We want a free-standing soft ice cream vending machine for shopping centres and play halls, where nobody is around to serve. It sells one flavour in 120 mL portions with a choice of three dry toppings and three syrups, and we plan 200 a year. It has to use our paper cups: 76 mm over the rim, 54 mm at the foot, 58 mm high, 7 mm apart when nested. Cup and contents weigh up to 0.3 kg. Buyers order on a 21.5 inch touch computer and pay by card or banknote through standard MDB units. I want 120 portions between refills and a cup in the buyer's hand within a minute.

Floor space is 1.4 x 1.1 m, and 2.5 m high with its sign. With the sign off it must roll through a shop door 1.1 m wide and 2 m high, and the tail lift takes 500 kg. Power is one 230 V socket, 2 kW at most. Halls get up to 35 °C, and the mix has to stay under 5 °C. The pick-up opening should lie between 0.7 and 1.2 m above the floor so children can reach it. They will lean on whatever holds the cup, so allow for 100 N. Their hands mustn't reach anything that moves, and nothing may close on a finger with more than 10 N. If the power fails during a sale, the ice cream has to stop flowing. Everything that moves in the mix must come out by hand for washing.

We have our own sheet-metal, welding, paint and machine shops, and good suppliers nearby for castings, mouldings, extrusions, printed parts, plastics, glass, electronics and refrigeration.

**Design reasoning**

## What one sale asks for

A cup must be dropped, filled, topped and handed over, 120 times per refill. At 120 mL that is 14.4 L, even with no air whipped in. The hopper therefore holds about 19 L: 310 x 240 x 259 mm, less its corners and the pump.

The load cases are:

- 0.3 kg on the cup holder, and 100 N from a leaning child
- 1.5 bar in the freezing cylinder
- a stiff charge of ice cream on the beater
- the whole machine on its castors

## Four stations in one row

The cup turret (294 mm across), the freezer (376 mm wide), the toppings and the hatch stand side by side. Measured from the cup dropper, the nozzle is at 338 mm, the syrup at 553, the toppings at 698 and the hatch at 862.

| Choice | Taken | Rejected | Why it loses |
|---|---|---|---|
| Cup transport | straight track with a lift | swinging arm | From a pivot midway it needs 431 mm of reach and sweeps as deep an arc; even below the freezer only 315 mm lies between cabinet front and liner |
| Cup store | turret, five tubes of 30 | one stack of 120 | 119 x 7 + 58 = 891 mm. Above a table at 940 mm that leaves 0.17 m under a 2 m door, and a sleeve of 30 is 0.26 m long |
| Mix feed | gear pump | gravity | The mix stands 441 mm above the port when full and 178 mm when nearly empty, so pressure falls from 4.8 to 1.9 kPa and a timed portion shrinks |
| Hatch | plate that falls by its weight | motor-closed plate | The motor can push with 30 N; the limit is 10 N |

The condensing unit stands low at the rear. A sealed hood leads its warm air out through the rear door, away from its inlet.

## Freezing and drawing a portion

The cylinder is stainless tube, 102 x 2 mm, with twelve turns of copper tube soldered round it. Freezing a portion takes roughly 0.13 kg x 140 kJ/kg = 18 kJ. The unit's 1,400 W at -10 °C would do that in 13 s. The cylinder's coil runs nearer -20 °C, where the unit gives less.

The hopper has its own coil, held at -1.7 °C by a pressure regulator so that the mix can't freeze there.

The clear head shows the ice cream. On its 111 mm seal, 1.5 bar pushes with 1.45 kN, or 363 N on each of four M8 studs with hand knobs. A piston in a 24 mm bore opens the port. When shut, its nose fills the nozzle to 0.3 mm above the star plate, so little is left to warm up.

After a power cut, closing takes 45 mm / 15 mm/s = 3 s. At 24 V and 1.5 A that is 108 J, and the capacitor buffer stores 200 J.

## What each axis needs and gets

| Axis | Needs | Gets |
|---|---|---|
| Traverse, belt | 3.5 kg x 3 m/s² = 11 N, plus seal drag | 60 N at 300 mm/s |
| Lift, Tr8 x 2 screw | 1.5 kg = 15 N, plus a hand's 100 N | 150 N; the screw locks itself |
| Draw valve, Tr8 x 2 | up to 452 mm² x 0.15 MPa = 68 N of pressure when closing, plus the drag of two cold O-rings, to be tested | 250 N |
| Beater | stiffness of the ice cream, to be tested | 5.1 N m x 1.97 x 5 = 50 N m, about 45 after losses and 43 with the motor held to 950 W; the reducer takes 80 |
| Mix pump | 1.5 bar x 4.5 mL / 2π = 0.11 N m, plus friction | 0.35 N m |
| Turret | about 0.03 kg m² x 10 rad/s² = 0.3 N m | 3.5 N m; the worm gear holds it |
| Shutter lifter | 4 N | 25 N |

Dropper (0.65 N m), augers (0.5 N m each) and syrup pumps (0.2 N m each) depend on cups and fillings, and need trials.

The carriage runs on two size 15 ball blocks, the lift on a long size 12 block. The dish reaches 233 mm ahead of the lift rail's seat, so 100 N on its front edge makes 23.3 N m. At the hatch the raised holder slides onto two pins 158 mm above the lift block, which see about 147 N together.

## A hatch that shouldn't pinch

The 5 mm acrylic shutter only lies on its lifter. It weighs about 0.4 kg, so it closes with 4 N. A light curtain watches the opening and a sprung bolt locks the shut plate. Behind it a steel booth surrounds the cup. The raised dish, 160 mm across, plugs a 164 mm hole in its floor and leaves 2 mm all round. Under its own 60 mm hole the dish ends in a basket, whose floor has 5 mm slots, too narrow for a child's finger, between bars 3 mm wide and 6 mm thick. One bar alone bears the 100 N at 100 x 58 / 8 / 18 = 40 MPa if the rim holds its ends rigidly, and at twice that if they merely rest; acetal yields at about 60. The 3 mm rim lies between the two, so a bar has to be tested. The cup sensor looks in through a 12 mm window at the back. Traverse and lift run only while the shutter is shut and bolted.

## Materials at 200 machines a year

Most pieces can be cut, bent or turned without dedicated tools. The hopper ends are pressed, because the mix should meet no square corner.

| Pieces | Material | Process and what it asks |
|---|---|---|
| Frame, plinth | S235 tube and plate | sawn, laser-cut, welded, powder-coated; straight cuts |
| Skins, doors | 1.5 mm DC01 | laser, brake; gaps at flange ends |
| Liner, casing, hopper, booth | stainless 304 | laser, brake, welding; hopper bends of 15 mm inside radius |
| Beater | 304, acetal blades | turned, laser-cut, bent rod; blades sawn from an extruded profile |
| Head | cast acrylic | milled in three set-ups, valve bore reamed |
| Piston, nozzle, dish | acetal | turned; the dish's slots milled |
| Pump gears | acetal | turned and hobbed |
| Dropper body, ring, cams, augers | PA12 | laser-sintered; knives and wedges need no mould |
| Track, carriage | S235 | laser, tapped, zinc-plated |
| Lift and valve sliders | aluminium 6061 | sawn bar, milled |
| Cup holder | aluminium 5052 | laser, brake, welded |
| Shutter guides | aluminium 6063 | sawn profile |
| Window and hatch frames | cast acrylic | routed |
| Coils, refrigerant lines | copper tube | bent |

## Bought units, wires and hoses

Motors, reducer, rails, condensing unit, payment units, touch computer and power supplies are bought. The controller is our own four-layer board.

Cables reach the carriage through a chain and the door through a loop at its hinge. Stop button and both door switches cut every drive and the compressor; the buffer then closes the draw valve and moves nothing else. Syrup runs in hoses from three one-litre bottles. Mix passes through a short hose to a pipe that plugs into the cylinder's feed.

## Building it and washing it

Plinth and cabinet are welded, coated and bolted together. Liner, electrics, track and cup unit follow. The freezer is built aside, slid in and coupled to its motor, then the refrigerant lines are brazed. Toppings, column and doors come next. Guard and sign go on last and unscrew for moving.

For washing, knurled nuts free the valve cover, a detent pin frees the piston, and four knobs free the head. The beater then slides out forwards. Two knurled nuts release the pump, and its shaft pulls out by hand.

## Check against the brief

The propane assessment asked for below holds up the machine's release. What it may demand beyond gas-tight door switches isn't in the model that follows.

- **Floor space:** met, 1,260 x 970 mm of 1,400 x 1,100 mm.
- **Height:** met, 2,187 mm of 2,500 mm with sign.
- **Shop door:** met, 970 mm wide and about 1,745 mm high with guard and sign off, for a door of 1,100 x 2,000 mm.
- **Mass:** met on the 365 kg estimate, against 500 kg. A tally by group runs nearer 415 kg, so the first machine must be weighed. With 21 kg of mix that is about 109 kg on each castor. On an uneven floor, though, two castors on a diagonal can carry nearly all of it, 218 kg each. Castors for 200 kg would fall 18 kg short, so these are rated for 250. They must be bought 102 mm high; if they are taller, every height here grows with them. The 218 kg takes the weight as central, so each corner of the first machine must be weighed before that rating is settled.
- **230 V, 2 kW:** not shown yet. Compressor 750 W, beater about 1,000 W and the rest about 265 W would make 2,015 W if they peak together. The inverter therefore holds the beater to 950 W: 750 + 950 + 265 = 1,965 W. That costs about a twentieth of its torque. That spares only 35 W, so the whole draw must be measured in a hall at 35 °C, and the limit lowered if it tops 2 kW.
- **120 portions:** met for cups and mix, 150 and about 19 L. Toppings (3 x 0.66 L) and syrups (3 x 1 L) last as long only if buyers spread their choices, at about 16 mL and 25 mL a cup; whether that will do is still to be asked. The portion is timed, so 120 mL is to be tested.
- **Paper cups:** sizes met, with 80 mm tubes for the 76 mm rim and dropper ledges 7 mm apart; clean dropping is to be tested.
- **Toppings, syrups, payment, screen:** met, three augers, three syrup pumps, card and note units, 21.5 inch panel; the payment units must be ordered with MDB.
- **One minute:** to be tested; moves and filling add up to about 35 s.
- **Mix under 5 °C, hall at 35 °C:** to be tested. A probe stops sales when the mix is warm.
- **Opening height:** met, 828 to 1,089 mm, within 700 to 1,200 mm. Screen and note slot lie above 1.29 m, too high for small children; the client must say if adults order for them.
- **0.3 kg payload:** met, 15 N with the lift's own weight, on a 150 N drive.
- **Leaning, 100 N:** to be tested. The lift has the force, but the booth's 1.2 mm floor round the pins is the weak spot: its stress must be worked out, and a doubling plate added if it yields. A single bar of the dish's basket must bear the 100 N too, or be made deeper.
- **Hands and fingers:** the plate rests on a finger with 4 N, under the 10 N allowed, but its knock when moving, or when dropping after it stuck, has to be measured, and damped if harder. Reach is barred as long as the basket holds. Once the cup is taken, a small hand would fit through the dish's 60 mm hole, and only the interlock would keep lift and traverse still; the basket stops it. A finger in the basket's window meets only the cup sensor and the holder's own back. The bars hold back about three eighths of the UV lamp's light and catch drips, which are wiped off at washing, like any that fall from the basket's rim onto the lamp's front edge. Whether cup sensor and lamp still work through the basket has to be tested. UV-C light makes acetal brittle, so the bars must be checked for cracks at each washing, and a cracked dish replaced. One could crack between washings, so unless acetal proves to last, the basket must be stainless steel.
- **Power cut:** to be tested with stiff ice cream; by the sum above the buffer has energy to spare.
- **Washing by hand:** met for beater, piston and pump, which come out without tools. The pump's hose barbs and relief valve come out with it, but need a spanner to take off. The valve moves in the mix, so it still needs a knurled grip.

Two more points stay open. The hopper's floor falls sideways only, so the last film is wiped to the drain; unless the operators accept that, the floor must fall rearwards too. The refrigerant is propane, so charge and ignition sources need an assessment. The rear door's switch stands low in the bay, where a leak gathers and an open contact could light it, so both door switches are gas-tight; the assessment has to settle which other contacts and brushed motors need the same.

design.py (build123d, millimetres) builds the pieces and their assembly, and ends with product, the parts list, where each made piece names the folder of its shop programs. Its other words: bodies: what moves as one, the first standing still; joins: how the copies of a body hold; joints: a tree, each at 0 in the pose drawn; flexible: thin and springy; stops: copies that meet at the end of a range; couples: gears, screws, belts and cables; followers: pushed along until they touch; cables: drawn only; order: each copy with the way it comes from, and how far; show: about six seconds of the product at work; prop: only held or worked on; bends: pressed aside as the other moves; yearly: how many are made in a year; spec: the ratings, loads, sizes and flows of such a product; drives: what moves each axis; tools: tool points with their payload; unit: two parts of one bought reducer or screw. Part 1 of 9:

FILE: design.py
"""Automatic soft ice cream vending machine: cabinet, freezer, cup turret, two-axis cup carrier, toppings and hatch."""

import math
from functools import cache

from build123d import *


def grid(us, vs):
    return [(u, v) for v in vs for u in us]


def both(size):
    return (-size, size)


def polar(r, angle):
    return (r * math.cos(math.radians(angle)), r * math.sin(math.radians(angle)))


# ---- Sizes ----

# Standard parts: head diameter, head height and key, by thread
CAP_HEADS = {3: (5.5, 3, 2.5), 4: (7, 4, 3), 5: (8.5, 5, 4), 6: (10, 6, 5)}  # ISO 4762
BUTTON_HEADS = {3: (5.7, 1.65, 2), 4: (7.6, 2.2, 2.5), 5: (9.5, 2.75, 3), 6: (10.5, 3.3, 4)}  # ISO 7380
SUNK_HEADS = {4: (9, 2.5, 2.5)}  # ISO 10642
HEXAGONS = {4: (7, 3.2, 2.8), 6: (10, 5.2, 4), 8: (13, 6.8, 5.3)}  # across flats, nut height, bolt head height
WASHERS = {3: (3.2, 7, 0.5), 4: (4.3, 9, 0.8), 6: (6.4, 12, 1.6)}  # ISO 7089: bore, outside, thickness
LOCK_NUTS = {4: 5, 8: 9.2}  # ISO 10511: height over the nylon ring
CLINCH_HOLE, CLINCH_BODY = {3: 4.2, 4: 5.4, 6: 8.7}, {3: (6.3, 1.5), 4: (7.9, 2), 6: (11, 4)}  # self-clinching nuts
PITCHES = {3: 0.5, 4: 0.7, 5: 0.8, 6: 1, 8: 1.25}
CLEAR = {3: 3.4, 4: 4.5, 5: 5.5, 6: 6.6, 8: 9}  # clearance holes
PILOT = 3.3  # for ST4.2 tapping screws
LEAD_IN, LEAD_IN_ANGLE = 2, 20  # at the mouth of a bore that an O-ring is pushed into, ISO 3601-2
LEAD_IN_FLARE = LEAD_IN * math.tan(math.radians(LEAD_IN_ANGLE))
CORNER_GAP = 0.5  # between a flange's end and the next bend
LOW = (Align.CENTER, Align.CENTER, Align.MIN)
HIGH = (Align.CENTER, Align.CENTER, Align.MAX)
UP, DOWN, LEFT, RIGHT, FRONT, BACK = (0, 0, 1), (0, 0, -1), (-1, 0, 0), (1, 0, 0), (0, -1, 0), (0, 1, 0)

# Plinth
PLINTH_W, PLINTH_R, PLINTH_LOW = 1260, 50, 100
PLINTH_D = 970
FLOOR_Z, FLOOR_T, SKIN = 215, 3, 1.5
BEAM_W, BEAM_H, BEAM_X, BEAM_Y = 50, 100, 575, 400
PAD, PAD_T = 110, 10
CASTOR_X, CASTOR_Y, CASTOR_WHEEL, CASTOR_TREAD, CASTOR_TRAIL = 548, 380, 75, 32, 25
CASTOR_H = FLOOR_Z - FLOOR_T - BEAM_H - PAD_T
CASTOR_HOLES = grid(both(40), both(30))
CORNERS = grid(both(1), both(1))
SILL_BOLTS, KEY_HOLE = (-300, 0, 300), 20  # a socket passes the tube's far wall
CORD_AT, CORD_HOLE = (-500, 290), 20.5  # M20 gland

# Cabinet
BODY_W, BODY_R, OPENING_W = 1200, 30, 1136
BODY_D = 900
CAP_Z, ROOF_Z, ROOF_T, CAP_LIP = 1655, 1715, 2, 5
TUBE, TUBE_WALL, TUBE_R, TOP_RAIL_H = 40, 2, 3, 80
INSIDE_X = BODY_W / 2 - SKIN - TUBE
POST_X, POST_Y = INSIDE_X + TUBE / 2, BODY_D / 2 - BODY_R - TUBE / 2
FRAME_TOP = ROOF_Z - ROOF_T
HEAD_Z = FRAME_TOP - TOP_RAIL_H
SILL_Z, DECK_Z, SHELF_Z = FLOOR_Z + TUBE, 440, 853  # tops of the rails
TOPPING_Z = 1125
BRACKET_SCREWS = (-270, -190)  # along a side rail
RAIL_SCREWS = (-450, -230, 230, 450)  # along a cross rail
REAR_RAIL_Y = 260
STIFFENER_L, STIFFENER_W, STIFFENER_H, STIFFENER_FOOT, STIFFENER_T = 700, 40, 14, 14, 1.2
SIDE_STIFFENERS, SIDE_STIFFENER_L, SIDE_STIFFENER_Y = (640, 1030, 1230, 1430), 320, 215  # heights; they lie behind the liner
VENT_L, VENT_W, VENT_PITCH = 120, 8, 16
# A field of slots: the middles along the slots, the first row, and the number of rows
SIDE_VENTS = ((-210, -70, 70, 210), 272, 8)
FLOOR_VENTS = ((90, 230, 370), -350, 13)  # ahead of the condenser
MESH_FRAME, MESH_WIRE, MESH_PITCH = (8, 5), 0.4, 1.6  # an insect screen behind each field

# Serving line and liner
CUP_Y, VALVE_Y = -324, -30  # the cup's line, 4 ahead of the draw valve so that its rim clears the casing; the valve's axis from the freezer's face
FREEZER_X, FREEZER_Z, CASING_W = -90, 957, 376
FREEZER_Y = -290  # face of the freezer
LINER_T, LINER_W, WALL_W = 1.2, 1106, 1096
RISER_Y, WALL_Y = -135, 45  # faces of the liner
SHELF_RAIL_Y = RISER_Y + LINER_T + TUBE / 2
DECK_RAIL_Y, ROOF_RAIL_Y = SHELF_RAIL_Y - TUBE, WALL_Y + TUBE / 2
LEDGE, STRIP_LAP, KICK_T = (20, 5, 206), 10, 1  # they close the food chamber round the liner
WALL_FOOT, WALL_FOOT_SCREWS = 28, grid((-520, -310, 130, 520), [WALL_Y + 17])
BEARER_X = (FREEZER_X - 130, FREEZER_X + 130)
BEARER_Y = (SHELF_RAIL_Y + TUBE / 2, REAR_RAIL_Y - TUBE / 2)
CHASSIS_BOLTS = (75, 130)  # along the bearers
SWITCH_X, SWITCH_SCREWS, REAR_SWITCH_AT = 130, both(20), (-300, POST_Y + 14)  # door switches
DRIP_Y, DRIP_TRAY = CUP_Y + 16, (1000, 120, 16)

# Doors; places are (x, z) on the machine's front
FACE_Y, DOOR_LOW, DOOR_HIGH = -BODY_D / 2, FLOOR_Z + 3, CAP_Z - 3
DOOR_LEFT, SEAM_X, SEAM = -565, 300, 6
DOOR_DEPTH, DOOR_SWING, DOOR_LIFT = 25, 106, 27
DOOR_W, DOOR_H, DOOR_Z = SEAM_X - SEAM / 2 - DOOR_LEFT, DOOR_HIGH - DOOR_LOW, (DOOR_LOW + DOOR_HIGH) / 2
DOOR_X = DOOR_LEFT + DOOR_W / 2
PIVOT, PIN, PIN_HOLE, FRAME_LUG_T, DOOR_LUG_T, LUG_R, HINGES = 9, 6, 5.98, 10, 8, 6, (380, 935, 1490)
KEEPER_T, TAB_T = 4, 6
DOOR_STIFFENERS, REAR_STIFFENERS = (300, 455, 1220), (760, 1000, 1240)
OUTLET_VENTS, INLET_VENTS, TOP_VENTS = ((-370, -230, -90), 272, 17), ((265, 405), 290, 14), (tuple(range(-440, 401, 140)), 1520, 5)  # in the rear door: for the condenser, and for the electrics
GASKET_W, GASKET_PRESS, BUMPER_D, KEEPER_H = 9, 2, 16, 20  # sponge strip, on which a door's flanges shut
NOTCH_PLAY, NOTCH_W = 3, 4  # the notches by which a door is lowered onto its pins
WINDOW_AT, WINDOW_OUT, WINDOW_IN, WINDOW_R, WINDOW_IN_R, WINDOW_T = (-158, 853), 580, 490, 55, 20, 20
WINDOW_EDGES = (12, 8)  # outer and inner radius
PANE, PANE_T, GASKET_T, REBATE, REBATE_DEPTH = 514, 5, 1.5, 517, 6.2
WINDOW_SCREWS = [point for a in both(274) for b in both(170) for point in ((a, b), (b, a))]
FRAME_THREAD, HATCH_THREAD = 11, 9
ACRYLIC_T = 3
VALANCE_W, VALANCE_LOW = 520, -315  # about the window's middle
DOME = ((-260, -178), (30, -92), (260, -140))
WAVE = [(-260, -160), (-215, -180), (-120, -250), (-10, -170), (110, -250), (215, -180), (260, -175)]
CHERRY_AT, CHERRY_R = (195, -120), 45
SCREEN_AT, SCREEN_W, SCREEN_H, SCREEN_EDGE, SCREEN_T = (-225, 1455), 516, 320, 14, 8
GLASS_W, GLASS_H, GLASS_T, GLASS_TAPE = SCREEN_W - 2 * SCREEN_EDGE - 2.4, SCREEN_H - 2 * SCREEN_EDGE - 2.4, 2, 1
SCREEN_CUT, SCREEN_SCREWS = (500, 297), grid(both(200), both(154.5))  # for a 21.5 inch panel of 495.6 x 292.2
PAY_X, NOTE_Z, NOTE_W, NOTE_H, CARD_Z, CARD_W, CARD_H = 162, 1528, 88, 98, 1356, 92, 115
PAY_CUT, PAY_SCREWS = (56, 80), grid(both(36), both(30))  # of the card reader
NOTE_STUDS, NOTE_FLANGE, NOTE_BODY, STACKER = grid(both(56), both(35)), (128, 110, 3), (94, 140), (230, 45)  # for notes to 76 wide; the stacker's drop and its distance from the door
LOCK_X, LOCK_Z, LOCK_W, LOCK_H = 242, 840, 38, 152
LOCK_BOSS, LOCK_SCREWS, CAM_REACH, CAM_W, CAM_T, REAR_LOCK_X = 22, grid([0], both(55)), 82, 30, 6, 470
DOOR_POST_L, DOOR_POST_OFF, LOCK_BAR = 1380, 33, (10, 25, 1400)  # they box the edges where the doors lock
CAM_WASHER, LOCK_TURN, LOCK_LUG = (5.3, 15, 2), 90, (75, 105)  # DIN 7349; the angles of the lug that stops the handle
CAM_CORNER, CAM_RAMP, CAM_RAMP_ANGLE = 10, 4, 25  # ramps on the cam's leading edge and corner draw the door onto its gasket
CAM_RAMPS = [((0, CAM_W / 2), 90), ((CAM_REACH - CAM_CORNER + polar(CAM_CORNER, 45)[0], CAM_W / 2 - CAM_CORNER + polar(CAM_CORNER, 45)[1]), 45)]  # a point of each one's edge, and the way it faces
HOOK_X, HOOK_T, HOOK_FOOT, HOOK_BACK, HOOK_PLAY = 40, 10, 30, 44, 0.3  # the cam's hook: from the lock's axis, and from the face
JAMB = BODY_R  # from the face to the frame

# Right column and hatch; places are (x, z) about the hatch's middle
COLUMN_W = -DOOR_LEFT - SEAM_X - SEAM / 2
COLUMN_X, HATCH_Z = -DOOR_LEFT - COLUMN_W / 2, 958
COLUMN_BOLTS = [(COLUMN_X + x, FACE_Y + 17) for x in both(75)]
HATCH_W, HATCH_H, HATCH_EDGE, HATCH_R, HATCH_IN_R, HATCH_T, HATCH_ROUND = 207, 307, 23, 25, 8, 12, 5
HATCH_SCREWS = grid(both(60), both(142))
STEPS_Z, STEPS_W, STEPS_H, STEPS_T = 1381, 145, 365, 8
SHUTTER_W, SHUTTER_LOW, SHUTTER_HIGH, SHUTTER_Y, SHUTTER_T, SHUTTER_TRAVEL = 180, -150, 185, 10.5, 5, 285
WIPER_FOOT, WIPER_LIP, WIPER_GAP = (6, 4.8), 2.5, 0.3  # round the hatch; its lip stands just off the shutter, which must fall freely
MOUNT_W, MOUNT_Z, MOUNT_T, MOUNT_CUT, MOUNT_CUT_Z = 236, (-166, 536), 5, 190, (-148, 465)
MOUNT_Y = SKIN + MOUNT_T
GUIDE_L, GUIDE_Z, GUIDE_X, GUIDE_SCREWS, GUIDE_WALL, GUIDE_PLAY = 630, 155, 106, (-270, 0, 270), 3, 0.4
SHUTTER_AXIS_Y, SHUTTER_MOTOR_Z, SHUTTER_SCREW_L, SHUTTER_NUT_Z = 32, 490, 350, 156
LIFTER_W, LIFTER_T, LIFTER_BACK, LIFTER_DROP, LIFTER_STOP_X = 52, 8, 28, 3, 18
BRACKET_T, BRACKET_HOLES, LUG_T, LUG_SCREWS = 2, grid(both(33), [30]), 2, grid(both(17), [19])
SHUTTER_STOPS = [(0, SHUTTER_LOW - 5), (60, SHUTTER_HIGH + SHUTTER_TRAVEL + 5)]
BOLT_D, BOLT_STROKE, BOLT_SCREWS, SHUTTER_SWITCH_AT = 8, 8, grid(both(14), [0]), (-62, 158)
BOLT_AT = (62, SHUTTER_HIGH + BOLT_D / 2 + 0.5)
BOOTH_HALF, BOOTH_FLOOR, BOOTH_TOP, BOOTH_GABLE, BOOTH_BACK, BOOTH_LEDGE, BOOTH_GAP = 85, -43, 135, 46, 222, 7, 2  # the gable clears the topping funnel
BOOTH_FRONT_W, BOOTH_FRONT_Z, BOOTH_FRONT_T, BOOTH_NOTCH, BOOTH_OFF = 230, (-135, 205), 2, (64, 138), 10
CURTAIN_Y, CURTAIN_Z, CURTAIN_L, CURTAIN_BEAMS = 40, 25, 120, [20 * k - 50 for k in range(6)]

# Cap and sign; places are (x, height above the roof)
ROOF_SCREWS, ROOF_SCREW_OFF = (-470, -170, 170, 470), 10  # off the rail's middle, so that the front ones stand in the arch's hollow
RETAINER_L, RETAINER_W, RETAINER_X = 300, 24, -380  # over each door's hinge side
GUARD_W, GUARD_H, GUARD_R, GUARD_T = 1170, 215, 30, 5
GUARD_D, GUARD_SCREW_Z = 680, 20
GUARD_FRONT_SCREWS, GUARD_SIDE_SCREW = both(250), -70
ARCH_HALF, ARCH_H, ARCH_EDGE = 535, 262, 32
ARCH_R = (ARCH_HALF**2 + ARCH_H**2) / (2 * ARCH_H)
ARCH_Y, ARCH_T, ARCH_FOOT, ARCH_FOOT_SCREWS = -380, 20, 32, (-400, 0, 400)
ARCH_SCREWS = [(x, z + ARCH_H - ARCH_R) for x, z in (polar(ARCH_R - ARCH_EDGE / 2, 90 + angle) for angle in (-46, -23, 0, 23, 46))]
BACKING_T, NEON_W, NEON_T, LETTER_T = 5, 12, 12, 20
BIG_STAR, SMALL_STAR = (110, 351, 108, 74), (-334, 312, 64, 37)  # middle, radius at the points, angle of one point
SCOOPS = ((-190, 298, 62, -25, 235), (-195, 362, 50, 0, 185), (-103, 352, 86, -38, 126))  # middle, radius, from and to in degrees
GLEAMS = ((0, 41, 8, 24), (1, 32, 22, 40), (2, 67, 25, 108), (2, 67, 9, 13))  # scoop, radius, from and to in degrees
CONE_RIM = [(-229, 240), (-37, 292), (-30, 268), (-222, 216)]
CONE_SIDES = (((-215, 211), (-104, 52)), ((-35, 256), (-48, 162)), ((-171, 194), (-103, 96)))
BACKING = [(-428, 295), (-385, 335), (-378, 388), (-291, 362), (-245, 392), (-205, 436), (-160, 440), (-96, 470), (2, 410), (95, 420), (146, 480), (182, 408), (246, 365), (190, 312), (170, 235), (20, 262),
           (-30, 153), (-93, 153), (-93, 30), (-112, 30), (-245, 232), (-305, 250), (-352, 218), (-378, 268)]
NEON_FEED = (-110, 60)
NEON_JUMPERS = (((-282, 287), (-258, 290)), ((-16, 383), (22, 397)), ((-119, 85), (-108, 93)), ((-151, 354), (-148, 357)), ((-163, 408), (-157, 417)),
                ((-229, 241), (-237, 258)))
LETTER_X = {"I": -410, "c": -326, "e": -225, "C": -32, "r": 52, "e2": 168, "a": 272, "m": 396}
SIDE_STARS = ((-225, 108), (225, 108))  # (y, height) on each side of the guard

# Screw drive, shared by lift and draw valve: z along the screw from the motor's face
SCREWM_S, SCREWM_L, SCREWM_PILOT, SCREWM_DEEP, SCREWM_D = 42.3, 40, 22, 4.5, 8  # NEMA 17 with Tr8
SCREWM_NUT, SCREWM_NT, SCREWM_NP, NUT_BORE = 22, 3.5, 16, 10.4
NEMA17_HOLES = grid(both(15.5), both(15.5))
RAIL_SEAT, PLATE_T, STOP_Z, STOP_D, BLOCK_LOW = 33, 3, 17, 10, 44.7
SLIDER_W, SLIDER_Y, SLIDER_Z, SLIDER_PIN_Z = 30, (-14, 20), (-20, 55), 47
FORK_DEPTH = 16
SLIDER_SCREWS, SLIDER_SINK, HOME_AT, HALL_T = grid(both(10), both(10)), (6, 2), (24, 42), 5.5
HOME_MAGNET, MAGNET_Z, MAGNET_GAP, FLAG_T, FLAG_Z, FLAG_SCREWS = (6, 3), -16, 3, 1.5, (-22, 6), grid((0, 10), [0])  # the gap to the switch's face
LIFT_TRAVEL, LIFT_AT, LIFT_SCREW_L, LIFT_Z = 190, 120, 230, 505
DRAW_TRAVEL, DRAW_SCREW_L, DRAW_Z, DRAW_W, DRAW_HOME_AT = 45, 81, 285, 64, (24, 57)
DRAW_SCREWS = grid(both(24), (16, 115))

# Traverse; places are (x, z) on the liner's riser
TURRET_X, PICKUP_X = -428, COLUMN_X
TRACK_T, TRACK_X, TRACK_Z, RAIL_Z, BELT_Z = 5, (-552, 552), (525, 665), 570, 625
TRACK_POSTS, TRACK_POST_D, TRACK_POST_KEY, TRACK_BOLT_Z = (-455, -10, 410), 20, 12, (537, 653)
TRACK_BOLTS = grid(TRACK_POSTS, TRACK_BOLT_Z)
X_PULLEYS, BELT_T, BELT_W, BELT_OFF = (-518, 530), 1.2, 9, 14.85
IDLER_T, IDLER_PLATE, IDLER_SCREWS, IDLER_SLOT = 5, (-62, 12, 24), (-50, -26), 10  # from the idler: ends and width of its plate
TROUGH_X, TROUGH_D, CHAIN_D, CHAIN_R, CHAIN_OFF, CHAIN_CLIP_X = (-490, 15), 28, 12, 38, 17, 45
BLOCK_X, CARRIAGE_W, X_BUFFER_D, STATION_Z = 36, 120, 20, 540
ANCHOR_W, ANCHOR_H, ANCHOR_D, ANCHOR_SCREWS, CLAMP_SCREWS, CLAMP_T = 44, 12, 25, both(15), grid(both(7), (5, 21.5)), 4

# Cup holder, from the cup's axis on the hood's top
HOLDER_Z, HOLDER_W, HOLDER_FRONT, HOLDER_H, HOLDER_T = 828, 130, -65, 128, 3
HOLDER_SLOT, HOLDER_SLOT_Z = (76, 22), -23  # clear of the bend
DISH_D, DISH_H, DISH_FOOT, DISH_FOOT_H, DISH_FLOOR = 160, 17, 126, 5, 7
BASKET_R, BASKET_Z, BASKET_SLOT, BASKET_WINDOW = 33.5, (-32, -26), (5, 8), 12  # under the dish's hole: outside, floor, width and pitch of its slots, and the cup eye's window
DISH_SCREWS = [polar(48, angle) for angle in (30, 150, 270)]
CHEEK_FRONT, CHEEK_FOOT = 40, 70  # a cheek's height at the front, and the y at which its lower edge starts
DOCK_PINS, DOCK_D, DOCK_HOLE, DOCK_SHOULDER, DOCK_GAP, DOCK_L = grid(both(52), [82]), 8, 9, 14, 0.5, (5, 11)  # under the booth's floor; the pin's straight and whole length
LAMP_AT, LAMP_TILT, LAMP = (50, -130), 14, (60, 30, 16)  # (y, z) of its seat, behind the drips from the basket's slots; its front edge reaches 2 under the basket's rim
CUP_RIM, CUP_TOP, CUP_FOOT, CUP_H, CUP_NEST, CUP_PROUD = 76, 71, 54, 58, 7, 36
EYE_SCREWS, EYE_T = grid(both(13), [-15]), 13

# Freezer, from the middle of the cylinder's mouth
CASING_TOP, CASING_BACK, BACK_T, CHASSIS_T, CHASSIS_L = 405, 335, 6, 3, 440
CASING_LOW = SHELF_Z + CHASSIS_T - FREEZER_Z
FACE_W, FACE_Z, FACE_T = 240, (-75, 125), 6
BARREL_D, BARREL_WALL, BARREL_L, END_T, BOSS_D = 102, 2, 290, 10, 50
SEAL_D, SEAL_T, SEAL_FREE, SEAL_BITE = 40, 14, 17.5, 0.4  # bellows face seal 20 x 40, fitted and free; the squeeze of 3.5 is more than the beater's float
LEAK_BORE, WEEP_D, FEED_Y, FEED_D, FEED_WALL = 26, 8, 253, 16, 2
COIL_D, COIL_WALL, COIL_Y, COIL_PITCH, COIL_TURNS, COIL_LEAD, COIL_TAIL_X, COIL_TAIL_Y, COIL_BEND = 9.5, 1.2, 53, 15, 12, 40, 90, 450, 45
COIL_R = (BARREL_D + COIL_D) / 2
HOPPER_W, HOPPER_Y, HOPPER_LOW, HOPPER_R, HOPPER_RIM, GUTTER_H = 310, (35, 275), 140, 15, CASING_TOP + 10, 20  # inside
HOPPER_FALL, HOPPER_COVE, END_FLANGE, END_TRIM = 3, 6, 10, 0.2  # degrees toward the drain; the pressed ends' inside radius, depth, and how far they stay under the lid
BACK_HALF, BACK_TOP, BEAD = CASING_W / 2 + 2 * SKIN, CASING_TOP - SKIN + GUTTER_H, 3  # the casing's back closes the gutter; the sealed gap round it
LID_W, LID_D, LID_H, LID_FOAM = HOPPER_W + 10, HOPPER_Y[1] - HOPPER_Y[0] + 10, 34, 25
SERPENT_D, SERPENT_Y, SERPENT_PITCH, SERPENT_RUNS, SERPENT_TOP, SERPENT_BEND = 6.35, 55, 34, 6, 362, 12
SERPENT_LEAD, SERPENT_END, SERPENT_STUBS = (300, 380), 355, (206, 184)  # the inlet's corner (y, z); heights of inlet and outlet
HEAD_W, HEAD_H, HEAD_R, HEAD_T, RIB_W, RIB_T, RIB_R = 200, 150, 20, 25, 70, 60, 10
KNOBS, KNOB_D, KNOB_H, KNOB_NECK, KNOB_THREAD = grid(both(80), both(55)), 32, 28, 20, 18
VALVE_BORE, PORT_D, PORT_Z, SPIGOT_D, SPIGOT_H = 24, 16, -38, 97.6, 3  # the spigot centres the head in the cylinder
NOSE_D, NOSE_L, NOSE_FLOAT, BUSH_D, BUSH_L, BUSH_FLANGE, BUSH_SEAT = 12, 4.5, 1.5, 14, 9, (20, 1), 11  # flanged bush 12 x 14 x 9
HEAD_RING, HEAD_CORD, HEAD_GROOVE = 108, 3, (4, 2.3)  # O-ring 108 x 3
PISTON_HIGH, PISTON_RINGS, STEM_D, STEM_TOP, PISTON_GAP = 135, (-58, 20), 10, 155, 0.3  # the gap between the shut piston and the nozzle
PISTON_GROOVE, PISTON_PIN_HOLE = (3.5, 2.1), 5.1  # for a detent pin 5 x 30
NOZZLE_TOP, NOZZLE_SEAT, NOZZLE_LOW, NOZZLE_FLOOR, NOZZLE_BORE, SPOUT_D, NOZZLE_PLAY = -65, -72, -79, 3, (19, 16), 21, 0.2
NOZZLE_RING, NOZZLE_GROOVE, STAR_L, STAR_W, STAR_ANGLES = (21, 1.5), (2, 1.2), 15, 4, (0, 60, 120)  # O-ring; width and depth below the bore
REAM_STOCK, REAM_SHORT = 0.4, 0.5  # the step that the reamer leaves above the nozzle's seat
COVER_HALF, COVER_Y, COVER_Z, COVER_FOOT = 160, -84, (133, 360), 24  # above the window's edge
COVER_STUDS = grid(both(COVER_HALF + 14), (160, 330))
HALO = [(45, 128), (-170, 128), (-170, -30), (45, -30)]

# Beater and its drive
SHAFT_D, SHAFT_END, SHAFT_FLAT, SHAFT_FLAT_L = 20, 385, 17, 32
SPIDER_Y, SPIDER_T, ARM_W, BAR_R, BAR_D = (44, 260), 6, 7, 35, 10
BLADE_EYE, BLADE_BORE, BLADE_MOUTH, BLADE_PLAY = 17, 10.6, 7.6, 0.5
BLADE_LEAD, BLADE_HEEL = 30, (47.5, -16)  # its edge lies on the wall so many degrees ahead of its bar; radius and angle of the heel
FLIGHT_D, FLIGHT_R, FLIGHT_PITCH, FLIGHT_TURNS, FLIGHT_BEND = 8, 19.5, 60, 3, 10
PUSHER_Y, PUSHER_R, PUSHER_W, PUSHER_T, PUSHER_TILT = 26, 46, (14, 44), 4, 25
REDUCER_W, REDUCER_END, REDUCER_RATIO, REDUCER_SCREWS, INPUT_D = 130, 455, 5, grid(both(54), both(54)), 19
REDUCER_GAP, REDUCER_PILOT, LEAK_TRAY = 10, 3, (200, 80, 18)
PULLEY_Y, PULLEY_L, GROOVE_AT = 462, 30, 18
HANGERS, MOTOR_PLATE_T, MOTOR_HOLES = (-5, 103), 4, grid((-50, -150), both(62.5))  # IEC 80 feet
COOLER_AT, LINE_Y, SUCTION_JOG, SLEEVE_FOAM_D = (230, 140), (395, 405), (100, 215), 30
HOOD_W, HOOD_H, HOOD_Y, HOOD_T, HOOD_LIP, HOOD_GROMMET = 450, 340, (-232, 300), 1, 20, (195, 172)  # about the condensing unit: from the mask to the rear door's seal
MASK_WINDOW, SEAL_STRIP = (320, (30, 320)), (10, 12)
HOOD_FEET, MASK_SCREWS = grid(both(HOOD_W / 2 + 12), (-200, 150)), grid(both(130), [HOOD_Y[0] - 12])
P_CLIP_WALL, P_CLIP_TAB, P_CLIP_REACH, HOOD_CLIP_Y, RAIL_CLIPS = 2.3, 1.8, 8.5, 350, (160, 360)
COOLER_BOLTS = [(COOLER_AT[0] + x, COOLER_AT[1] + y) for x, y in grid(both(195), both(200)) + MASK_SCREWS + HOOD_FEET]
VALVES_AT, VALVE_SCREWS, CAPILLARY_AT, LINE_HOLE = (123, 230), grid(both(42), [0]), (-90, 56), 14
PROBE_AT, FREEZER_EARTH_AT = (70, 170), (-150, 90)
REGULATOR_SOCKET, REGULATOR_PORT, BYPASS_AT = (6.4, 6), (30, 35), (-20, 155)  # bore and depth; the outlet's (x, z); the hot gas stub's (y, top) in the condensing unit
CUTOUT_AT, CUTOUT_BODY = (-100, 150), (18, 30)  # the high-pressure cut-out on the hot gas line: (y, z) of its foot; diameter and height

# Mix pump, about the point between its gears
PUMP_AT, PUMP_W, PUMP_H, PUMP_Y, PUMP_COVER_T, PAD_DEPTH = (-85, 185), 104, 60, (246, HOPPER_Y[1]), 6, 6
PUMP_STUDS, PUMP_SCREWS, PUMP_STUD_L = [(43, 15), (-43, -15)], [(43, -15), (-43, 15)], 50  # the studs hold the pump, the screws its cover
PUMP_MODULE, PUMP_TEETH, PUMP_GEAR_T, PUMP_SHAFT_D, SLEEVE_D, SLEEVE_WALL = 1.5, 20, 16, 10, 25, 3
PUMP_R, PUMP_PORTS, PUMP_BACKLASH, PUMP_END_PLAY, PUMP_TIP_PLAY = 20, (38, 8), 0.2, 0.1, 0.08
PUMP_RING, PUMP_CORD, PUMP_GROOVE, PUMP_SEAL_D = (72.5, 46.5, 19.25), 2, (2.5, 1.55), 22  # the track of an O-ring 63 x 2; lip seal 10 x 22 x 6
PUMP_SHAFT_L, PUMP_SLOT, PUMP_HUB, PUMP_HUB_OFF, DRIVE_PIN_Z, DRIVE_PIN_HOLE = 82, (4.2, 10), (16, 28, 14), 2, 22, 3.98  # the hub: diameter, length, depth of its socket
NIPPLE_D, NIPPLE_COLLAR, NIPPLE_Z, NIPPLE_RINGS, NIPPLE_GROOVE, NIPPLE_BORE = 11.7, (15, 4), (-38, 12), (-20, -6), (2, 9.7), 5  # from the hopper's floor
CHECK_D, CHECK_Z, CHECK_BEAD, CHECK_HOLE, NIPPLE_FLOOR = 8, (-35.5, -25), 9.2, 4, -33.5
PIPE_D, PIPE_WALL, PIPE_BEND, PIPE_ARM, PIPE_BARB_L, PIPE_HOOK_X, PIPE_PLAY = 8, 1, 16, 42, 16, -26, 0.3
PUMP_SOCKET = PUMP_SHAFT_D + 0.4  # loose, so that the pump alone guides the shaft
PUMP_X = PUMP_MODULE * PUMP_TEETH / 2
WORM_HOLES, ADAPTER_SCREWS, ADAPTER_T = grid((-35, 13), both(15)), grid((-40, 20), both(30)), 4
PORT_Y, METERING_D, AIR_BARB_SIZE, MIX_BARB_SIZE = 15, 2, (5, PUMP_COVER_T, 4), (6, 9, 6)  # the mix comes up through a metering hole, whose suction draws the air; a barb's thread, its length, and the hose
AIR_JET_X, AIR_JET_Z, BRACKET_Z, BRACKET_HALF = -125, 390, 372, 12  # in the freezer; the jet's mouth stands above the full hopper's mix

# Cup turret, from its axis on the table's top
TURRET_R, TABLE_Z, TABLE_T, TABLE_RIGHT, TABLE_Y, TABLE_LIP = 100, 940, 2, 140, (-192, 150), 30
TURRET_Y = CUP_Y + TURRET_R
TABLE_FOOT_SCREWS, TURRET_SWITCH_AT, TABLE_GROMMET = grid((-100, 110), [TABLE_Y[1] + 18]), (15, 140), (10, TABLE_Y[1], -45)
CUP_TUBE_D, CUP_TUBE_WALL, CUP_TUBE_L, CUP_TUBE_Z, TUBES, STACK = 84, 2, 400, 12, 5, 30
DISC_R, DISC_T, DISC_Z, HUB_FLANGE, HUB_FLANGE_T, HUB_SPIGOT, HUB_SOCKET = 147, 5, (36, 360), 68, 7, 12, 17
BEARING_BORE, BEARING_RING, BEARING_D, BEARING_T, BEARING_FIT = 15, 17.9, 24, 5, 0.01  # 6802
POD_D, POD_H, POD_BORE, POD_FLANGE, POD_FLANGE_T, SET_SCREW_Z = 30, 27, 21, 90, 5, 9
TURRET_MAGNETS, TURRET_MAGNET_L = [polar(TURRET_SWITCH_AT[1], 360 / TUBES * k + 90) for k in range(TUBES)], 30
STACK_LIFT = CUP_TUBE_Z + CUP_TUBE_L + 2
TUBE_CAP, CAP_LIFT = (88, 1.2, 12), 270  # a slip lid's bore, wall and depth
HUB_SCREWS = [polar(28, 120 * k + 60) for k in range(3)]
HUB_ACCESS, HUB_ACCESS_D = [hole for hole in WORM_HOLES if math.hypot(*hole) < HUB_FLANGE / 2], 9  # two motor screws and their driver pass through the hub's flange, two beside it

# Cup dropper, from the cup's axis on its underside
DROPPER_H, DROPPER_FLOOR, DROPPER_R, DROPPER_BORE, DROP_HOLE, TABLE_HOLE = 26, 4, 76, 73, 79, 84
DROP_MODULE, CAM_TEETH, RING_INNER, RING_OUTER, GEAR_H, DROP_BACKLASH = 1.5, 14, 82, 94, 6, 0.35
CAM_R, PINION_X = DROP_MODULE * (RING_INNER - CAM_TEETH) / 2, DROP_MODULE * (RING_OUTER + CAM_TEETH) / 2
CAM_CORE, CAM_LEDGE, CAM_POST, CAM_ANGLES = 12.5, 15.3, 8, (45, 135, 225, 315)
LOWER_LEDGE, UPPER_LEDGE, WEDGE_START, LEDGE_T, KNIFE_T, KNIFE_L = (70, 290), (-120, 120), -15, 2, 0.8, 8  # angles round the cam; the cup lies at 180
CAM_LEAD_IN, CAM_LEAD_Z = 4, 15  # the cone on a parked cam's inner side: the four take a stack that is 4.5 off their axis
DROPPER_BOLTS = [polar(84, angle) for angle in (60, 120, 240, 300)]
CAM_MAGNET_R, DROPPER_SWITCH_AT = 8.4, polar(80, CAM_ANGLES[-1])  # the last cam's magnet lies under the switch when the cams are parked

# Toppings, from the middle of the shelf's front edge
TOPPING_X, TOPPING_Y, TOPPING_D, AUGERS, AUGER_Z = 270, FREEZER_Y, 130, (-80, 0, 80), 20
HOUSING_W, HOUSING_Y, HOUSING_TOP, AUGER_BORE, AUGER_COLLAR, AUGER_NECK, AUGER_PITCH = 70, (-145, -13), 28, 25, 31, 25, 20
CANISTER_Y, CANISTER_D, CANISTER_WALL, CANISTER_L, CANISTER_SEAT, CANISTER_PLAY, THROAT_D, FLAP_T = -55, 64, 2, 240, 13, 0.3, 40, 1
FLAP_SCREWS, SPUR_HOLES = grid(both(10), [22]), [(-13.42, 0.75), (13.42, 0.75), (0, -22.5)]
PILOT_PINS, PILOT_PIN, PILOT_SOCKET, HOUSING_PIN_AT, HOUSING_PIN_HOLE = grid(both(27), [8]), (5, 24), (5.5, 14), (-24, -115), (6, 5.2)  # for a detent pin 5 x 50, whose ball passes the housing and catches under the shelf
AUGER_RING, AUGER_RING_Z, AUGER_GROOVE = (21, 2), 20, (2.8, 1.65)  # O-ring; width and depth below the bore
AUGER_DOG_PLAY = 0.4  # across the flats of its socket
FUNNEL_TOP, FUNNEL_SPOUT, FUNNEL_Z, FUNNEL_D, FUNNEL_T = 115, 18, (-32, -125), 60, 1
FUNNEL_SCREWS, SYRUP_SCREWS = grid(both(40), [-17]), grid((-157, -133), [-17])
SYRUP_X, SYRUP_W, SYRUP_Z, SYRUP_NOZZLES = -145, 48, -135, [(-13, -24), (13, -24), (0, -42)]
SYRUP_PUMPS, SYRUP_MOTOR = grid((190, 290, 390), [1180]), 28
SYRUP_PUMP_SCREWS = [(x + u, z) for x, z in SYRUP_PUMPS for u in both(38)]

# Electrics; places are (u, v) on the tray as seen from behind
TRAY_W, TRAY_H, TRAY_Z, TRAY_OFF, TRAY_T, TRAY_FOOT = 860, 390, 1425, 20, 2, 24
TRAY_SCREWS = grid(both(TRAY_W / 2 + 14), [TRAY_Z + z for z in (-160, 0, 160)])
MODULES = {"inverter": ((385, -95), 72, 142, 120), "filter": ((290, -110), 52, 90, 40), "motion supply": ((170, -95), 97, 159, 30), "logic supply": ((40, -95), 97, 159, 30),
           "driver": ((-80, -110), 76, 112, 34), "freezer control": ((-210, -110), 110, 100, 40), "router": ((-350, -120), 90, 70, 25),
           "buffer": ((-335, 110), 100, 90, 45)}  # middle, width, height, depth
DIN_AT, DIN_L, DIN_SCREWS = (265, 115), 300, both(140)  # top-hat rail 35 x 7.5
DIN_DEVICES = {"breaker": (100, 36, 82, 68), "cooling contactor": (50, 36, 82, 62), "drive contactor": (0, 45, 82, 72), "terminals": (-75, 84, 70, 40)}  # place, width, height, depth
DUCT_V, DUCT_L, DUCT_W, DUCT_SCREWS = 22, 800, 40, (-380, 0, 380)
BOARD_AT, BOARD_W, BOARD_H, BOARD_T, BOARD_OFF = (-130, 120), 220, 130, 1.6, 8
BOARD_HOLES, STANDOFF_HOLE = grid((-104, 0, 104), both(59)), 4.2
GROMMET_HOLE, GROMMET_BORE, ROOF_HOLE = 30, 24, 8  # sealing putty packs the cables in the grommets; it isn't drawn
WALL_GROMMETS, RISER_GROMMETS, ROOF_GROMMET = [(-500, 1400), (-500, 1460), (-500, 1520), (500, 1447), (500, 1520)], [(40, 690), (480, 490)], (-70, -250)
SIGN_BOX_AT, SIGN_HOLE_Z, STAR_HOLE_Z, EARTH_AT = (0, ROOF_GROMMET[1]), 40, 46, (40, 180)
ANTENNA_AT, ANTENNA_D, ANTENNA_H = (-200, -150), 50, 20  # on the roof, behind the arch
ROOF_GROMMETS = [ROOF_GROMMET, (ANTENNA_AT[0] - 80, ANTENNA_AT[1])]
STOP_AT, LUG_STRIP = (250, 1530), 0.8
EARTH_PAD_T, DOOR_EARTH_X, STRAP_Z, FRAME_EARTH_Z = 5, -510, 1340, 1500
CLIP_AT, CLIP_H, CLIP_BORE = (-495, 1500), 40.5, 13
STOP_SCREWS = [(STOP_AT[0] + x, STOP_AT[1]) for x in both(42)]

# Plugs on the controller: place (u, v) and poles
OUTPUTS = ("UV lamp", "turret", "dropper", "mix pump", "auger 1", "auger 2", "auger 3", "syrup 1", "syrup 2", "syrup 3", "shutter bolt")
STEPPERS = ("draw", "lift", "shutter")
INPUTS = ("turret switch", "draw switch", "lift switch", "cup eye", "station 1", "station 2", "station 3", "barrier", "shutter switch", "dropper switch")
PLUG_V, PLUG_PITCH, STEPPER_PITCH = 48, 12, 24
PLUGS = {**{name: ((92 - PLUG_PITCH * k, PLUG_V), 2) for k, name in enumerate(OUTPUTS)}, **{name: ((-42 - STEPPER_PITCH * k, PLUG_V), 4) for k, name in enumerate(STEPPERS)},
         **{name: ((92 - PLUG_PITCH * k, -PLUG_V), 3) for k, name in enumerate(INPUTS)},
         "freezer": ((-28, -PLUG_V), 3), "computer": ((-44, -PLUG_V), 4), "traverse": ((-62, -PLUG_V), 4), "supply": ((-88, -PLUG_V), 2)}
CABLE_BEND = 3  # diameters

# Profile rail and carriage 15, standard, 995 long, 11.4 kN
XRAIL_L = 995  # rail length; cut to order
XRAIL_WR = 15  # rail width
XRAIL_HR = 15  # rail height
XRAIL_WAIST = 11  # rail width between the ball tracks
XRAIL_PITCH = 60  # rail holes' pitch
XRAIL_END = 6  # least distance from a rail hole to the rail's end
XRAIL_HOLE = 4.5  # rail's screw hole
XRAIL_HEAD = 7.5  # counterbore diameter
XRAIL_SINK = 5.3  # counterbore depth
XRAIL_H = 28  # height from the rail's underside to the carriage's top
XRAIL_GAP = 4.3  # carriage's height above the rail's underside
XRAIL_W = 34  # carriage width
XRAIL_BODY = 34  # carriage width below the flange; W where it has none
XRAIL_FLANGE = 7  # flange thickness
XRAIL_LC = 61.4  # carriage length over its end caps
XRAIL_LB = 39.4  # length of its steel block
XRAIL_BX = 26  # carriage holes' pitch along the rail
XRAIL_BY = 26  # carriage holes' pitch across
XRAIL_TH = 4  # carriage holes' thread
XRAIL_DEEP = 5  # carriage holes' thread depth

# Profile rail and carriage miniature 12, long, 235 long, 3.72 kN
ZRAIL_L = 235  # rail length; cut to order
ZRAIL_WR = 12  # rail width
ZRAIL_HR = 8  # rail height
ZRAIL_WAIST = 10  # rail width between the ball tracks
ZRAIL_PITCH = 25  # rail holes' pitch
ZRAIL_END = 5  # least distance from a rail hole to the rail's end
ZRAIL_HOLE = 3.5  # rail's screw hole
ZRAIL_HEAD = 6  # counterbore diameter
ZRAIL_SINK = 4.5  # counterbore depth
ZRAIL_H = 13  # height from the rail's underside to the carriage's top
ZRAIL_GAP = 3  # carriage's height above the rail's underside
ZRAIL_W = 27  # carriage width
ZRAIL_BODY = 27  # carriage width below the flange; W where it has none
ZRAIL_FLANGE = 4  # flange thickness
ZRAIL_LC = 45.4  # carriage length over its end caps
ZRAIL_LB = 32.4  # length of its steel block
ZRAIL_BX = 20  # carriage holes' pitch along the rail
ZRAIL_BY = 20  # carriage holes' pitch across
ZRAIL_TH = 3  # carriage holes' thread
ZRAIL_DEEP = 3.5  # carriage holes' thread depth

DRAIL_L = 90  # rail length; cut to order
DRAIL_WR = 12  # rail width
DRAIL_HR = 8  # rail height
DRAIL_WAIST = 10  # rail width between the ball tracks
DRAIL_PITCH = 25  # rail holes' pitch
DRAIL_END = 5  # least distance from a rail hole to the rail's end
DRAIL_HOLE = 3.5  # rail's screw hole
DRAIL_HEAD = 6  # counterbore diameter
DRAIL_SINK = 4.5  # counterbore depth

# NEMA stepper motor 23, 56 x 56, D shaft 6.35, 1.2 N m
XMOTOR_S = 56.4  # side of the square flange
XMOTOR_L = 56  # body length behind the flange's face
XMOTOR_P = 47.14  # pitch of the four screw holes
XMOTOR_HOLE = 5.1  # screw hole: thread's diameter (NEMA 8 to 17, tapped) or through hole (23, 34)
XMOTOR_DEEP = 5  # depth of the screw hole
XMOTOR_PILOT = 38.1  # centring boss's diameter
XMOTOR_PH = 1.6  # centring boss's height
XMOTOR_D = 6.35  # shaft diameter
XMOTOR_SL = 21  # shaft's length from the flange's face
XMOTOR_FLAT = 5.85  # from the flat, or the keyway's floor, to the shaft's far side; equal to D if round
XMOTOR_CUT = 6.35  # width of the flat or keyway
XMOTOR_CL = 15  # length of the flat or keyway from the shaft's end
XMOTOR_FRONT = 5  # front end cap's thickness
XMOTOR_REAR = 14  # rear end cap's thickness
XMOTOR_CH = 4  # chamfer of the four corners
XMOTOR_HEAD = 4.8  # room cut in the corners for screw heads, radius; 0 if the holes are tapped
XMOTOR_WIRE = 1.5  # lead's outer diameter

# Timing pulley HTD 3M, 20 teeth, 9 mm belt, bore 6.35
XPULLEY_TEETH = 20  # teeth
XPULLEY_OD = 18.34  # diameter over the teeth
XPULLEY_DEPTH = 1.28  # groove depth
XPULLEY_TOP = 2  # groove width at the mouth
XPULLEY_BOT = 1.84  # groove width at the bottom
XPULLEY_ROUND = 0.88  # groove corner radius
XPULLEY_FACE = 10.3  # width between the flanges
XPULLEY_FD = 23  # flange diameter
XPULLEY_FT = 1.2  # flange thickness
XPULLEY_HUB = 14  # hub diameter
XPULLEY_HUBL = 7.5  # hub length
XPULLEY_L = 20.2  # length overall
XPULLEY_BORE = 6.35  # bore, H8
XPULLEY_KEYW = 0  # keyway width, 0 if none
XPULLEY_KEYH = 0  # keyway depth in the hub, 0 if none
XPULLEY_SCREW = 3  # set screw thread
XPULLEY_SCREWL = 3  # set screw length
XPULLEY_SOCKET = 1.5  # hexagon key across flats

# IEC foot motor 80 B3, 0.75 kW, 1400 rpm, 230/400 V
BEATER_MOTOR_H = 80  # shaft height
BEATER_MOTOR_A = 125  # foot holes' spacing across the shaft
BEATER_MOTOR_B = 100  # foot holes' spacing along the shaft
BEATER_MOTOR_C = 50  # shaft's shoulder to the first foot holes
BEATER_MOTOR_K = 10  # foot holes
BEATER_MOTOR_HA = 10  # foot thickness
BEATER_MOTOR_D = 19  # shaft diameter
BEATER_MOTOR_E = 40  # shaft length from its shoulder
BEATER_MOTOR_F = 6  # key width
BEATER_MOTOR_GA = 21.5  # shaft's underside to the key's top
BEATER_MOTOR_KEY = 30  # key length
BEATER_MOTOR_TAP = 6  # centre thread in the shaft's end
BEATER_MOTOR_AC = 156  # housing diameter over the fins
BEATER_MOTOR_LB = 237  # length behind the shaft's shoulder
BEATER_MOTOR_AD = 124  # axis to the top of the terminal box
BEATER_MOTOR_BOX = 98  # terminal box width and length

# V-belt Z, 10 x 6, inside length 900
VEE_W = 10  # width across the top
VEE_H = 6  # height
VEE_PITCH_H = 2.5  # pitch line below the top
VEE_ANGLE = 40  # angle between the flanks
VEE_D1 = 71  # pitch diameter of pulley 1
VEE_D2 = 140  # pitch diameter of pulley 2
VEE_C = 293  # distance between the pulleys' axes

# Refrigeration condensing unit R290, 230 V, 1400 W at -10 C
COOLER_W = 420  # frame width, across the air
COOLER_D = 460  # frame depth, along the air
COOLER_H = 330  # height
COOLER_HX = 390  # between the mounting holes across the air
COOLER_HY = 400  # between the mounting holes along the air
COOLER_HOLE = 8.5  # mounting hole
COOLER_FAN = 254  # fan diameter
COOLER_POT_A = 235  # compressor pot across the air
COOLER_POT_B = 180  # compressor pot along the air
COOLER_POT_H = 220  # compressor pot's height
COOLER_SUCTION = 9.5  # suction tube
COOLER_LIQUID = 6.4  # liquid tube

# Worm gear motor 24 V, 58 x 40, shaft 8 mm, in three ratios
WORM_BOX_L = 58  # gearbox length

WORM_BOX_W = 40  # gearbox width
WORM_BOX_H = 33  # gearbox height
WORM_END = 18  # from the shaft to the gearbox's far end
WORM_MOTOR = 31.5  # motor diameter
WORM_MOTOR_L = 52  # motor length
WORM_SHAFT = 8  # output shaft's diameter
WORM_OUT = 15  # shaft beyond the mounting face
WORM_FLAT = 7  # shaft across its flat
WORM_FLAT_L = 12  # length of the flat
WORM_BACK = 0  # shaft beyond the other side (0 = one shaft end)
WORM_BOSS = 13  # diameter of the bush round the shaft
WORM_BOSS_H = 1  # height of that bush
WORM_HX = 48  # fixing holes, along the gearbox
WORM_HY = 30  # fixing holes, across
WORM_SCREW = 4  # fixing thread, metric coarse
WORM_DEEP = 6  # depth of the thread

# Gear motor 37 mm, 24 V, 60 rpm, 0.5 N m
SPUR_D = 37  # gearbox diameter
SPUR_GEARS = 24  # gearbox length
SPUR_CAN = 34.5  # motor diameter
SPUR_CAN_L = 30.8  # motor length behind the gearbox
SPUR_OFF = 7  # shaft from the gearbox's middle
SPUR_SHAFT = 6  # shaft diameter
SPUR_DOG = 10  # steel drive dog on the shaft, across its flats
SPUR_SHAFT_L = 21  # shaft's end from the front
SPUR_DOG_L = 12  # length of the dog
SPUR_BOSS = 12  # boss round the shaft, diameter
SPUR_BOSS_H = 6  # boss height
SPUR_RING = 31  # circle of the six M3 threads, diameter
SPUR_ENCODER = 0  # length of the encoder, 0 without


# ---- Features that many pieces share ----


def level(z):
    """The plane at height z, facing up: (x, y)."""
    return Plane.XY.offset(z)


def front(y):
    """The plane at depth y, facing the buyer: (x, z)."""
    return Plane.XZ.offset(-y)


def side(x):
    """The plane at x, facing right: (y, z)."""
    return Plane.YZ.offset(x)


def spots(plane, points, flip=False):
    """Places on a plane, their z along its normal, or against it."""
    return [plane.location * Location((*point, 0), (180 if flip else 0, 0, 0)) for point in points]


def holes(plane, points, d, depth, flip=False):
    """Holes from a plane into the piece that is being built."""
    with Locations(*spots(plane, points, flip)):
        Cylinder(d / 2, depth, align=HIGH, mode=Mode.SUBTRACT)


def lead_in(plane, point, d, flip=False):
    """The cone at a bore's mouth, which squeezes an O-ring without cutting it."""
    with Locations(*spots(plane, [point], flip)):
        Cone(d / 2, d / 2 + LEAD_IN_FLARE, LEAD_IN, align=HIGH, mode=Mode.SUBTRACT)


def block(xs, ys, zs, mode=Mode.ADD):
    """A box between two values on each axis."""
    with Locations((sum(xs) / 2, sum(ys) / 2, sum(zs) / 2)):
        Box(*(abs(b - a) for a, b in (xs, ys, zs)), mode=mode)


def rounded(points, radii, close=False):
    """Lines through the points, with an arc of the given radius at each corner."""
    points = [Vector(*point) for point in points]
    corners = range(len(points)) if close else range(1, len(points) - 1)
    radii = radii if isinstance(radii, list) else [radii] * len(corners)
    runs = []
    for k, r in zip(corners, radii):
        a, b = (points[k - 1] - points[k]).normalized(), (points[(k + 1) % len(points)] - points[k]).normalized()
        half = math.radians(a.get_angle(b)) / 2
        reach = r / math.tan(half)
        runs.append((points[k] + a * reach, points[k] + (a + b).normalized() * (r / math.sin(half) - r), points[k] + b * reach))
    edges, last = [], runs[-1][2] if close else points[0]
    for start, middle, end in runs + ([] if close else [(points[-1],) * 3]):
        if (start - last).length > 1e-6:
            edges.append(Edge.make_line(last, start))
        if (end - start).length > 1e-6:
            edges.append(Edge.make_three_point_arc(start, middle, end))
        last = end
    return edges


def sketch_on(plane, edges):
    face = Face(Wire(edges))
    return plane * (face if face.normal_at().Z > 0 else -face)


def outline(plane, points, radii=0):
    """A polygon with round corners."""
    return sketch_on(plane, rounded(points, radii, close=True))


def beside(points, distance, close=False):
    """The polyline that runs at a distance to the left of another."""
    points = [Vector(*point) for point in points]
    normals = [Vector(0, 0, 1).cross(b - a).normalized() for a, b in zip(points, points[1:] + points[:1] * close)]
    before, after = (normals[-1:] + normals[:-1], normals) if close else (normals[:1] + normals, normals + normals[-1:])
    return [tuple(point + (m + n) * (distance / (1 + m.dot(n)))) for point, m, n in zip(points, before, after)]


def folded(plane, points, t, r=None):
    """The section of a bent sheet: the points run along one face with the metal to their left; r is the inside radius."""
    r, other = r or t, beside(points, t)
    lefts = [(b[0] - a[0]) * (c[1] - b[1]) > (b[1] - a[1]) * (c[0] - b[0]) for a, b, c in zip(points, points[1:], points[2:])]
    near, far = [r + t * left for left in lefts], [r + t * (not left) for left in lefts]
    return outline(plane, [*points, *other[::-1]], [0, *near, 0, 0, *far[::-1], 0])


def inset(t):
    """How far a flange ends short of the outside of the next one."""
    return 2 * t + CORNER_GAP


def pan(w, h, depth, t, shut=False):
    """A panel on the XZ plane with four flanges toward +y; if shut, their ends run on past the bends and meet corner to corner."""
    extrude(folded(Plane.XY, [(-w / 2, depth), (-w / 2, 0), (w / 2, 0), (w / 2, depth)], t), amount=h / 2 - inset(t), both=True)
    extrude(folded(Plane.YZ, [(depth, h / 2), (0, h / 2), (0, -h / 2), (depth, -h / 2)], t), amount=w / 2 - inset(t), both=True)
    for i, j in CORNERS * shut:
        xs, zs = ([way * (size / 2 - off) for off in (0, t, t + 0.2, inset(t))] for way, size in ((i, w), (j, h)))
        block(xs[:2], (inset(t), depth), zs[2:])
        block(xs[2:], (inset(t), depth), zs[:2])


def turned(points):
    """A body of revolution from its profile of (radius, place along the axis)."""
    revolve(outline(Plane.XZ, points), Axis.Z)


def sector(z, r, start, end, height, mode=Mode.ADD):
    edges = [Edge.make_three_point_arc(*[polar(r, angle) for angle in (start, (start + end) / 2, end)]), Edge.make_line(polar(r, end), (0, 0)), Edge.make_line((0, 0), polar(r, start))]
    extrude(sketch_on(level(z), edges), amount=height, mode=mode)


def pipe(path, d, wall=0):
    """A rod or tube along a wire."""
    start = Plane(path @ 0, z_dir=path % 0)
    section = Face(Wire.make_circle(d / 2, start), [Wire.make_circle(d / 2 - wall, start)] if wall else [])
    sweep(section, path)


def gear(plane, module, teeth, backlash, addendum=1, dedendum=1.25):
    """The outline of an involute gear of 20 degrees, with a tooth on +x."""
    pitch = module * teeth / 2
    base, tip, root = pitch * math.cos(math.radians(20)), pitch + addendum * module, pitch - dedendum * module
    involute = lambda r: math.degrees(math.tan(a := math.acos(base / max(r, base))) - a)
    half = lambda r: 90 / teeth - math.degrees(backlash / 2 / pitch) + involute(pitch) - involute(r)
    foot, edges = max(base, root), []
    for k in range(teeth):
        at = lambda r, way, step=0: Vector(*polar(r, (k + step) * 360 / teeth + way * half(r)))
        flanks = [(at(foot, -1), at(pitch, -1), at(tip, -1)), (at(tip, 1), at(pitch, 1), at(foot, 1))]
        lines = [(at(tip, -1), at(tip, 1)), (at(root, 1), at(root, -1, 1))] + [(at(root, way), at(foot, way)) for way in both(1) if root < foot]
        edges += [Edge.make_three_point_arc(*flank) for flank in flanks] + [Edge.make_line(*line) for line in lines]
    return sketch_on(plane, edges)


def d_section(plane, d, across):
    """A circle with a flat toward +x."""
    x = across - d / 2
    y = math.sqrt(d * d / 4 - x * x)
    return sketch_on(plane, [Edge.make_three_point_arc((x, y), (-d / 2, 0), (x, -y)), Edge.make_line((x, -y), (x, y))])


def flight(r_core, r_tip, thickness, pitch, turns, z):
    """A right-handed screw flight about z, in half turns."""
    low, high = z - thickness / 2, z + thickness / 2
    section = outline(Plane.XZ, [(r_core - 1, low), (r_tip, low), (r_tip, high), (r_core - 1, high)])
    half = Solid.sweep(section, Edge.make_helix(pitch, pitch / 2, r_tip, (0, 0, z)), is_frenet=True)
    for k in range(round(2 * turns)):
        add(Location((0, 0, k * pitch / 2), 180 * k) * half)


def socket(z, key, depth):
    with BuildSketch(level(z)) as hexagon:
        RegularPolygon(key / 2, 6, major_radius=False)
    extrude(hexagon.sketch, amount=-depth, mode=Mode.SUBTRACT)


def shank(d, length):
    return [(0, -length), (0.39 * d, -length), (d / 2, 0.12 * d - length), (d / 2, 0)]


# ---- Fasteners ----


@cache
def make_cap_screw(d, length):
    head, height, key = CAP_HEADS[d]
    with BuildPart() as screw:
        turned([*shank(d, length), (head / 2, 0), (head / 2, height), (0, height)])
        socket(height, key, height / 2)
    return screw.part


@cache
def make_button_screw(d, length):
    head, height, key = BUTTON_HEADS[d]
    with BuildPart() as screw:
        turned([*shank(d, length), (head / 2, 0), (head / 2, 0.15 * height), (0.41 * head, 0.62 * height), (0.22 * head, height), (0, height)])
        socket(height, key * 0.8, height / 2)
    return screw.part
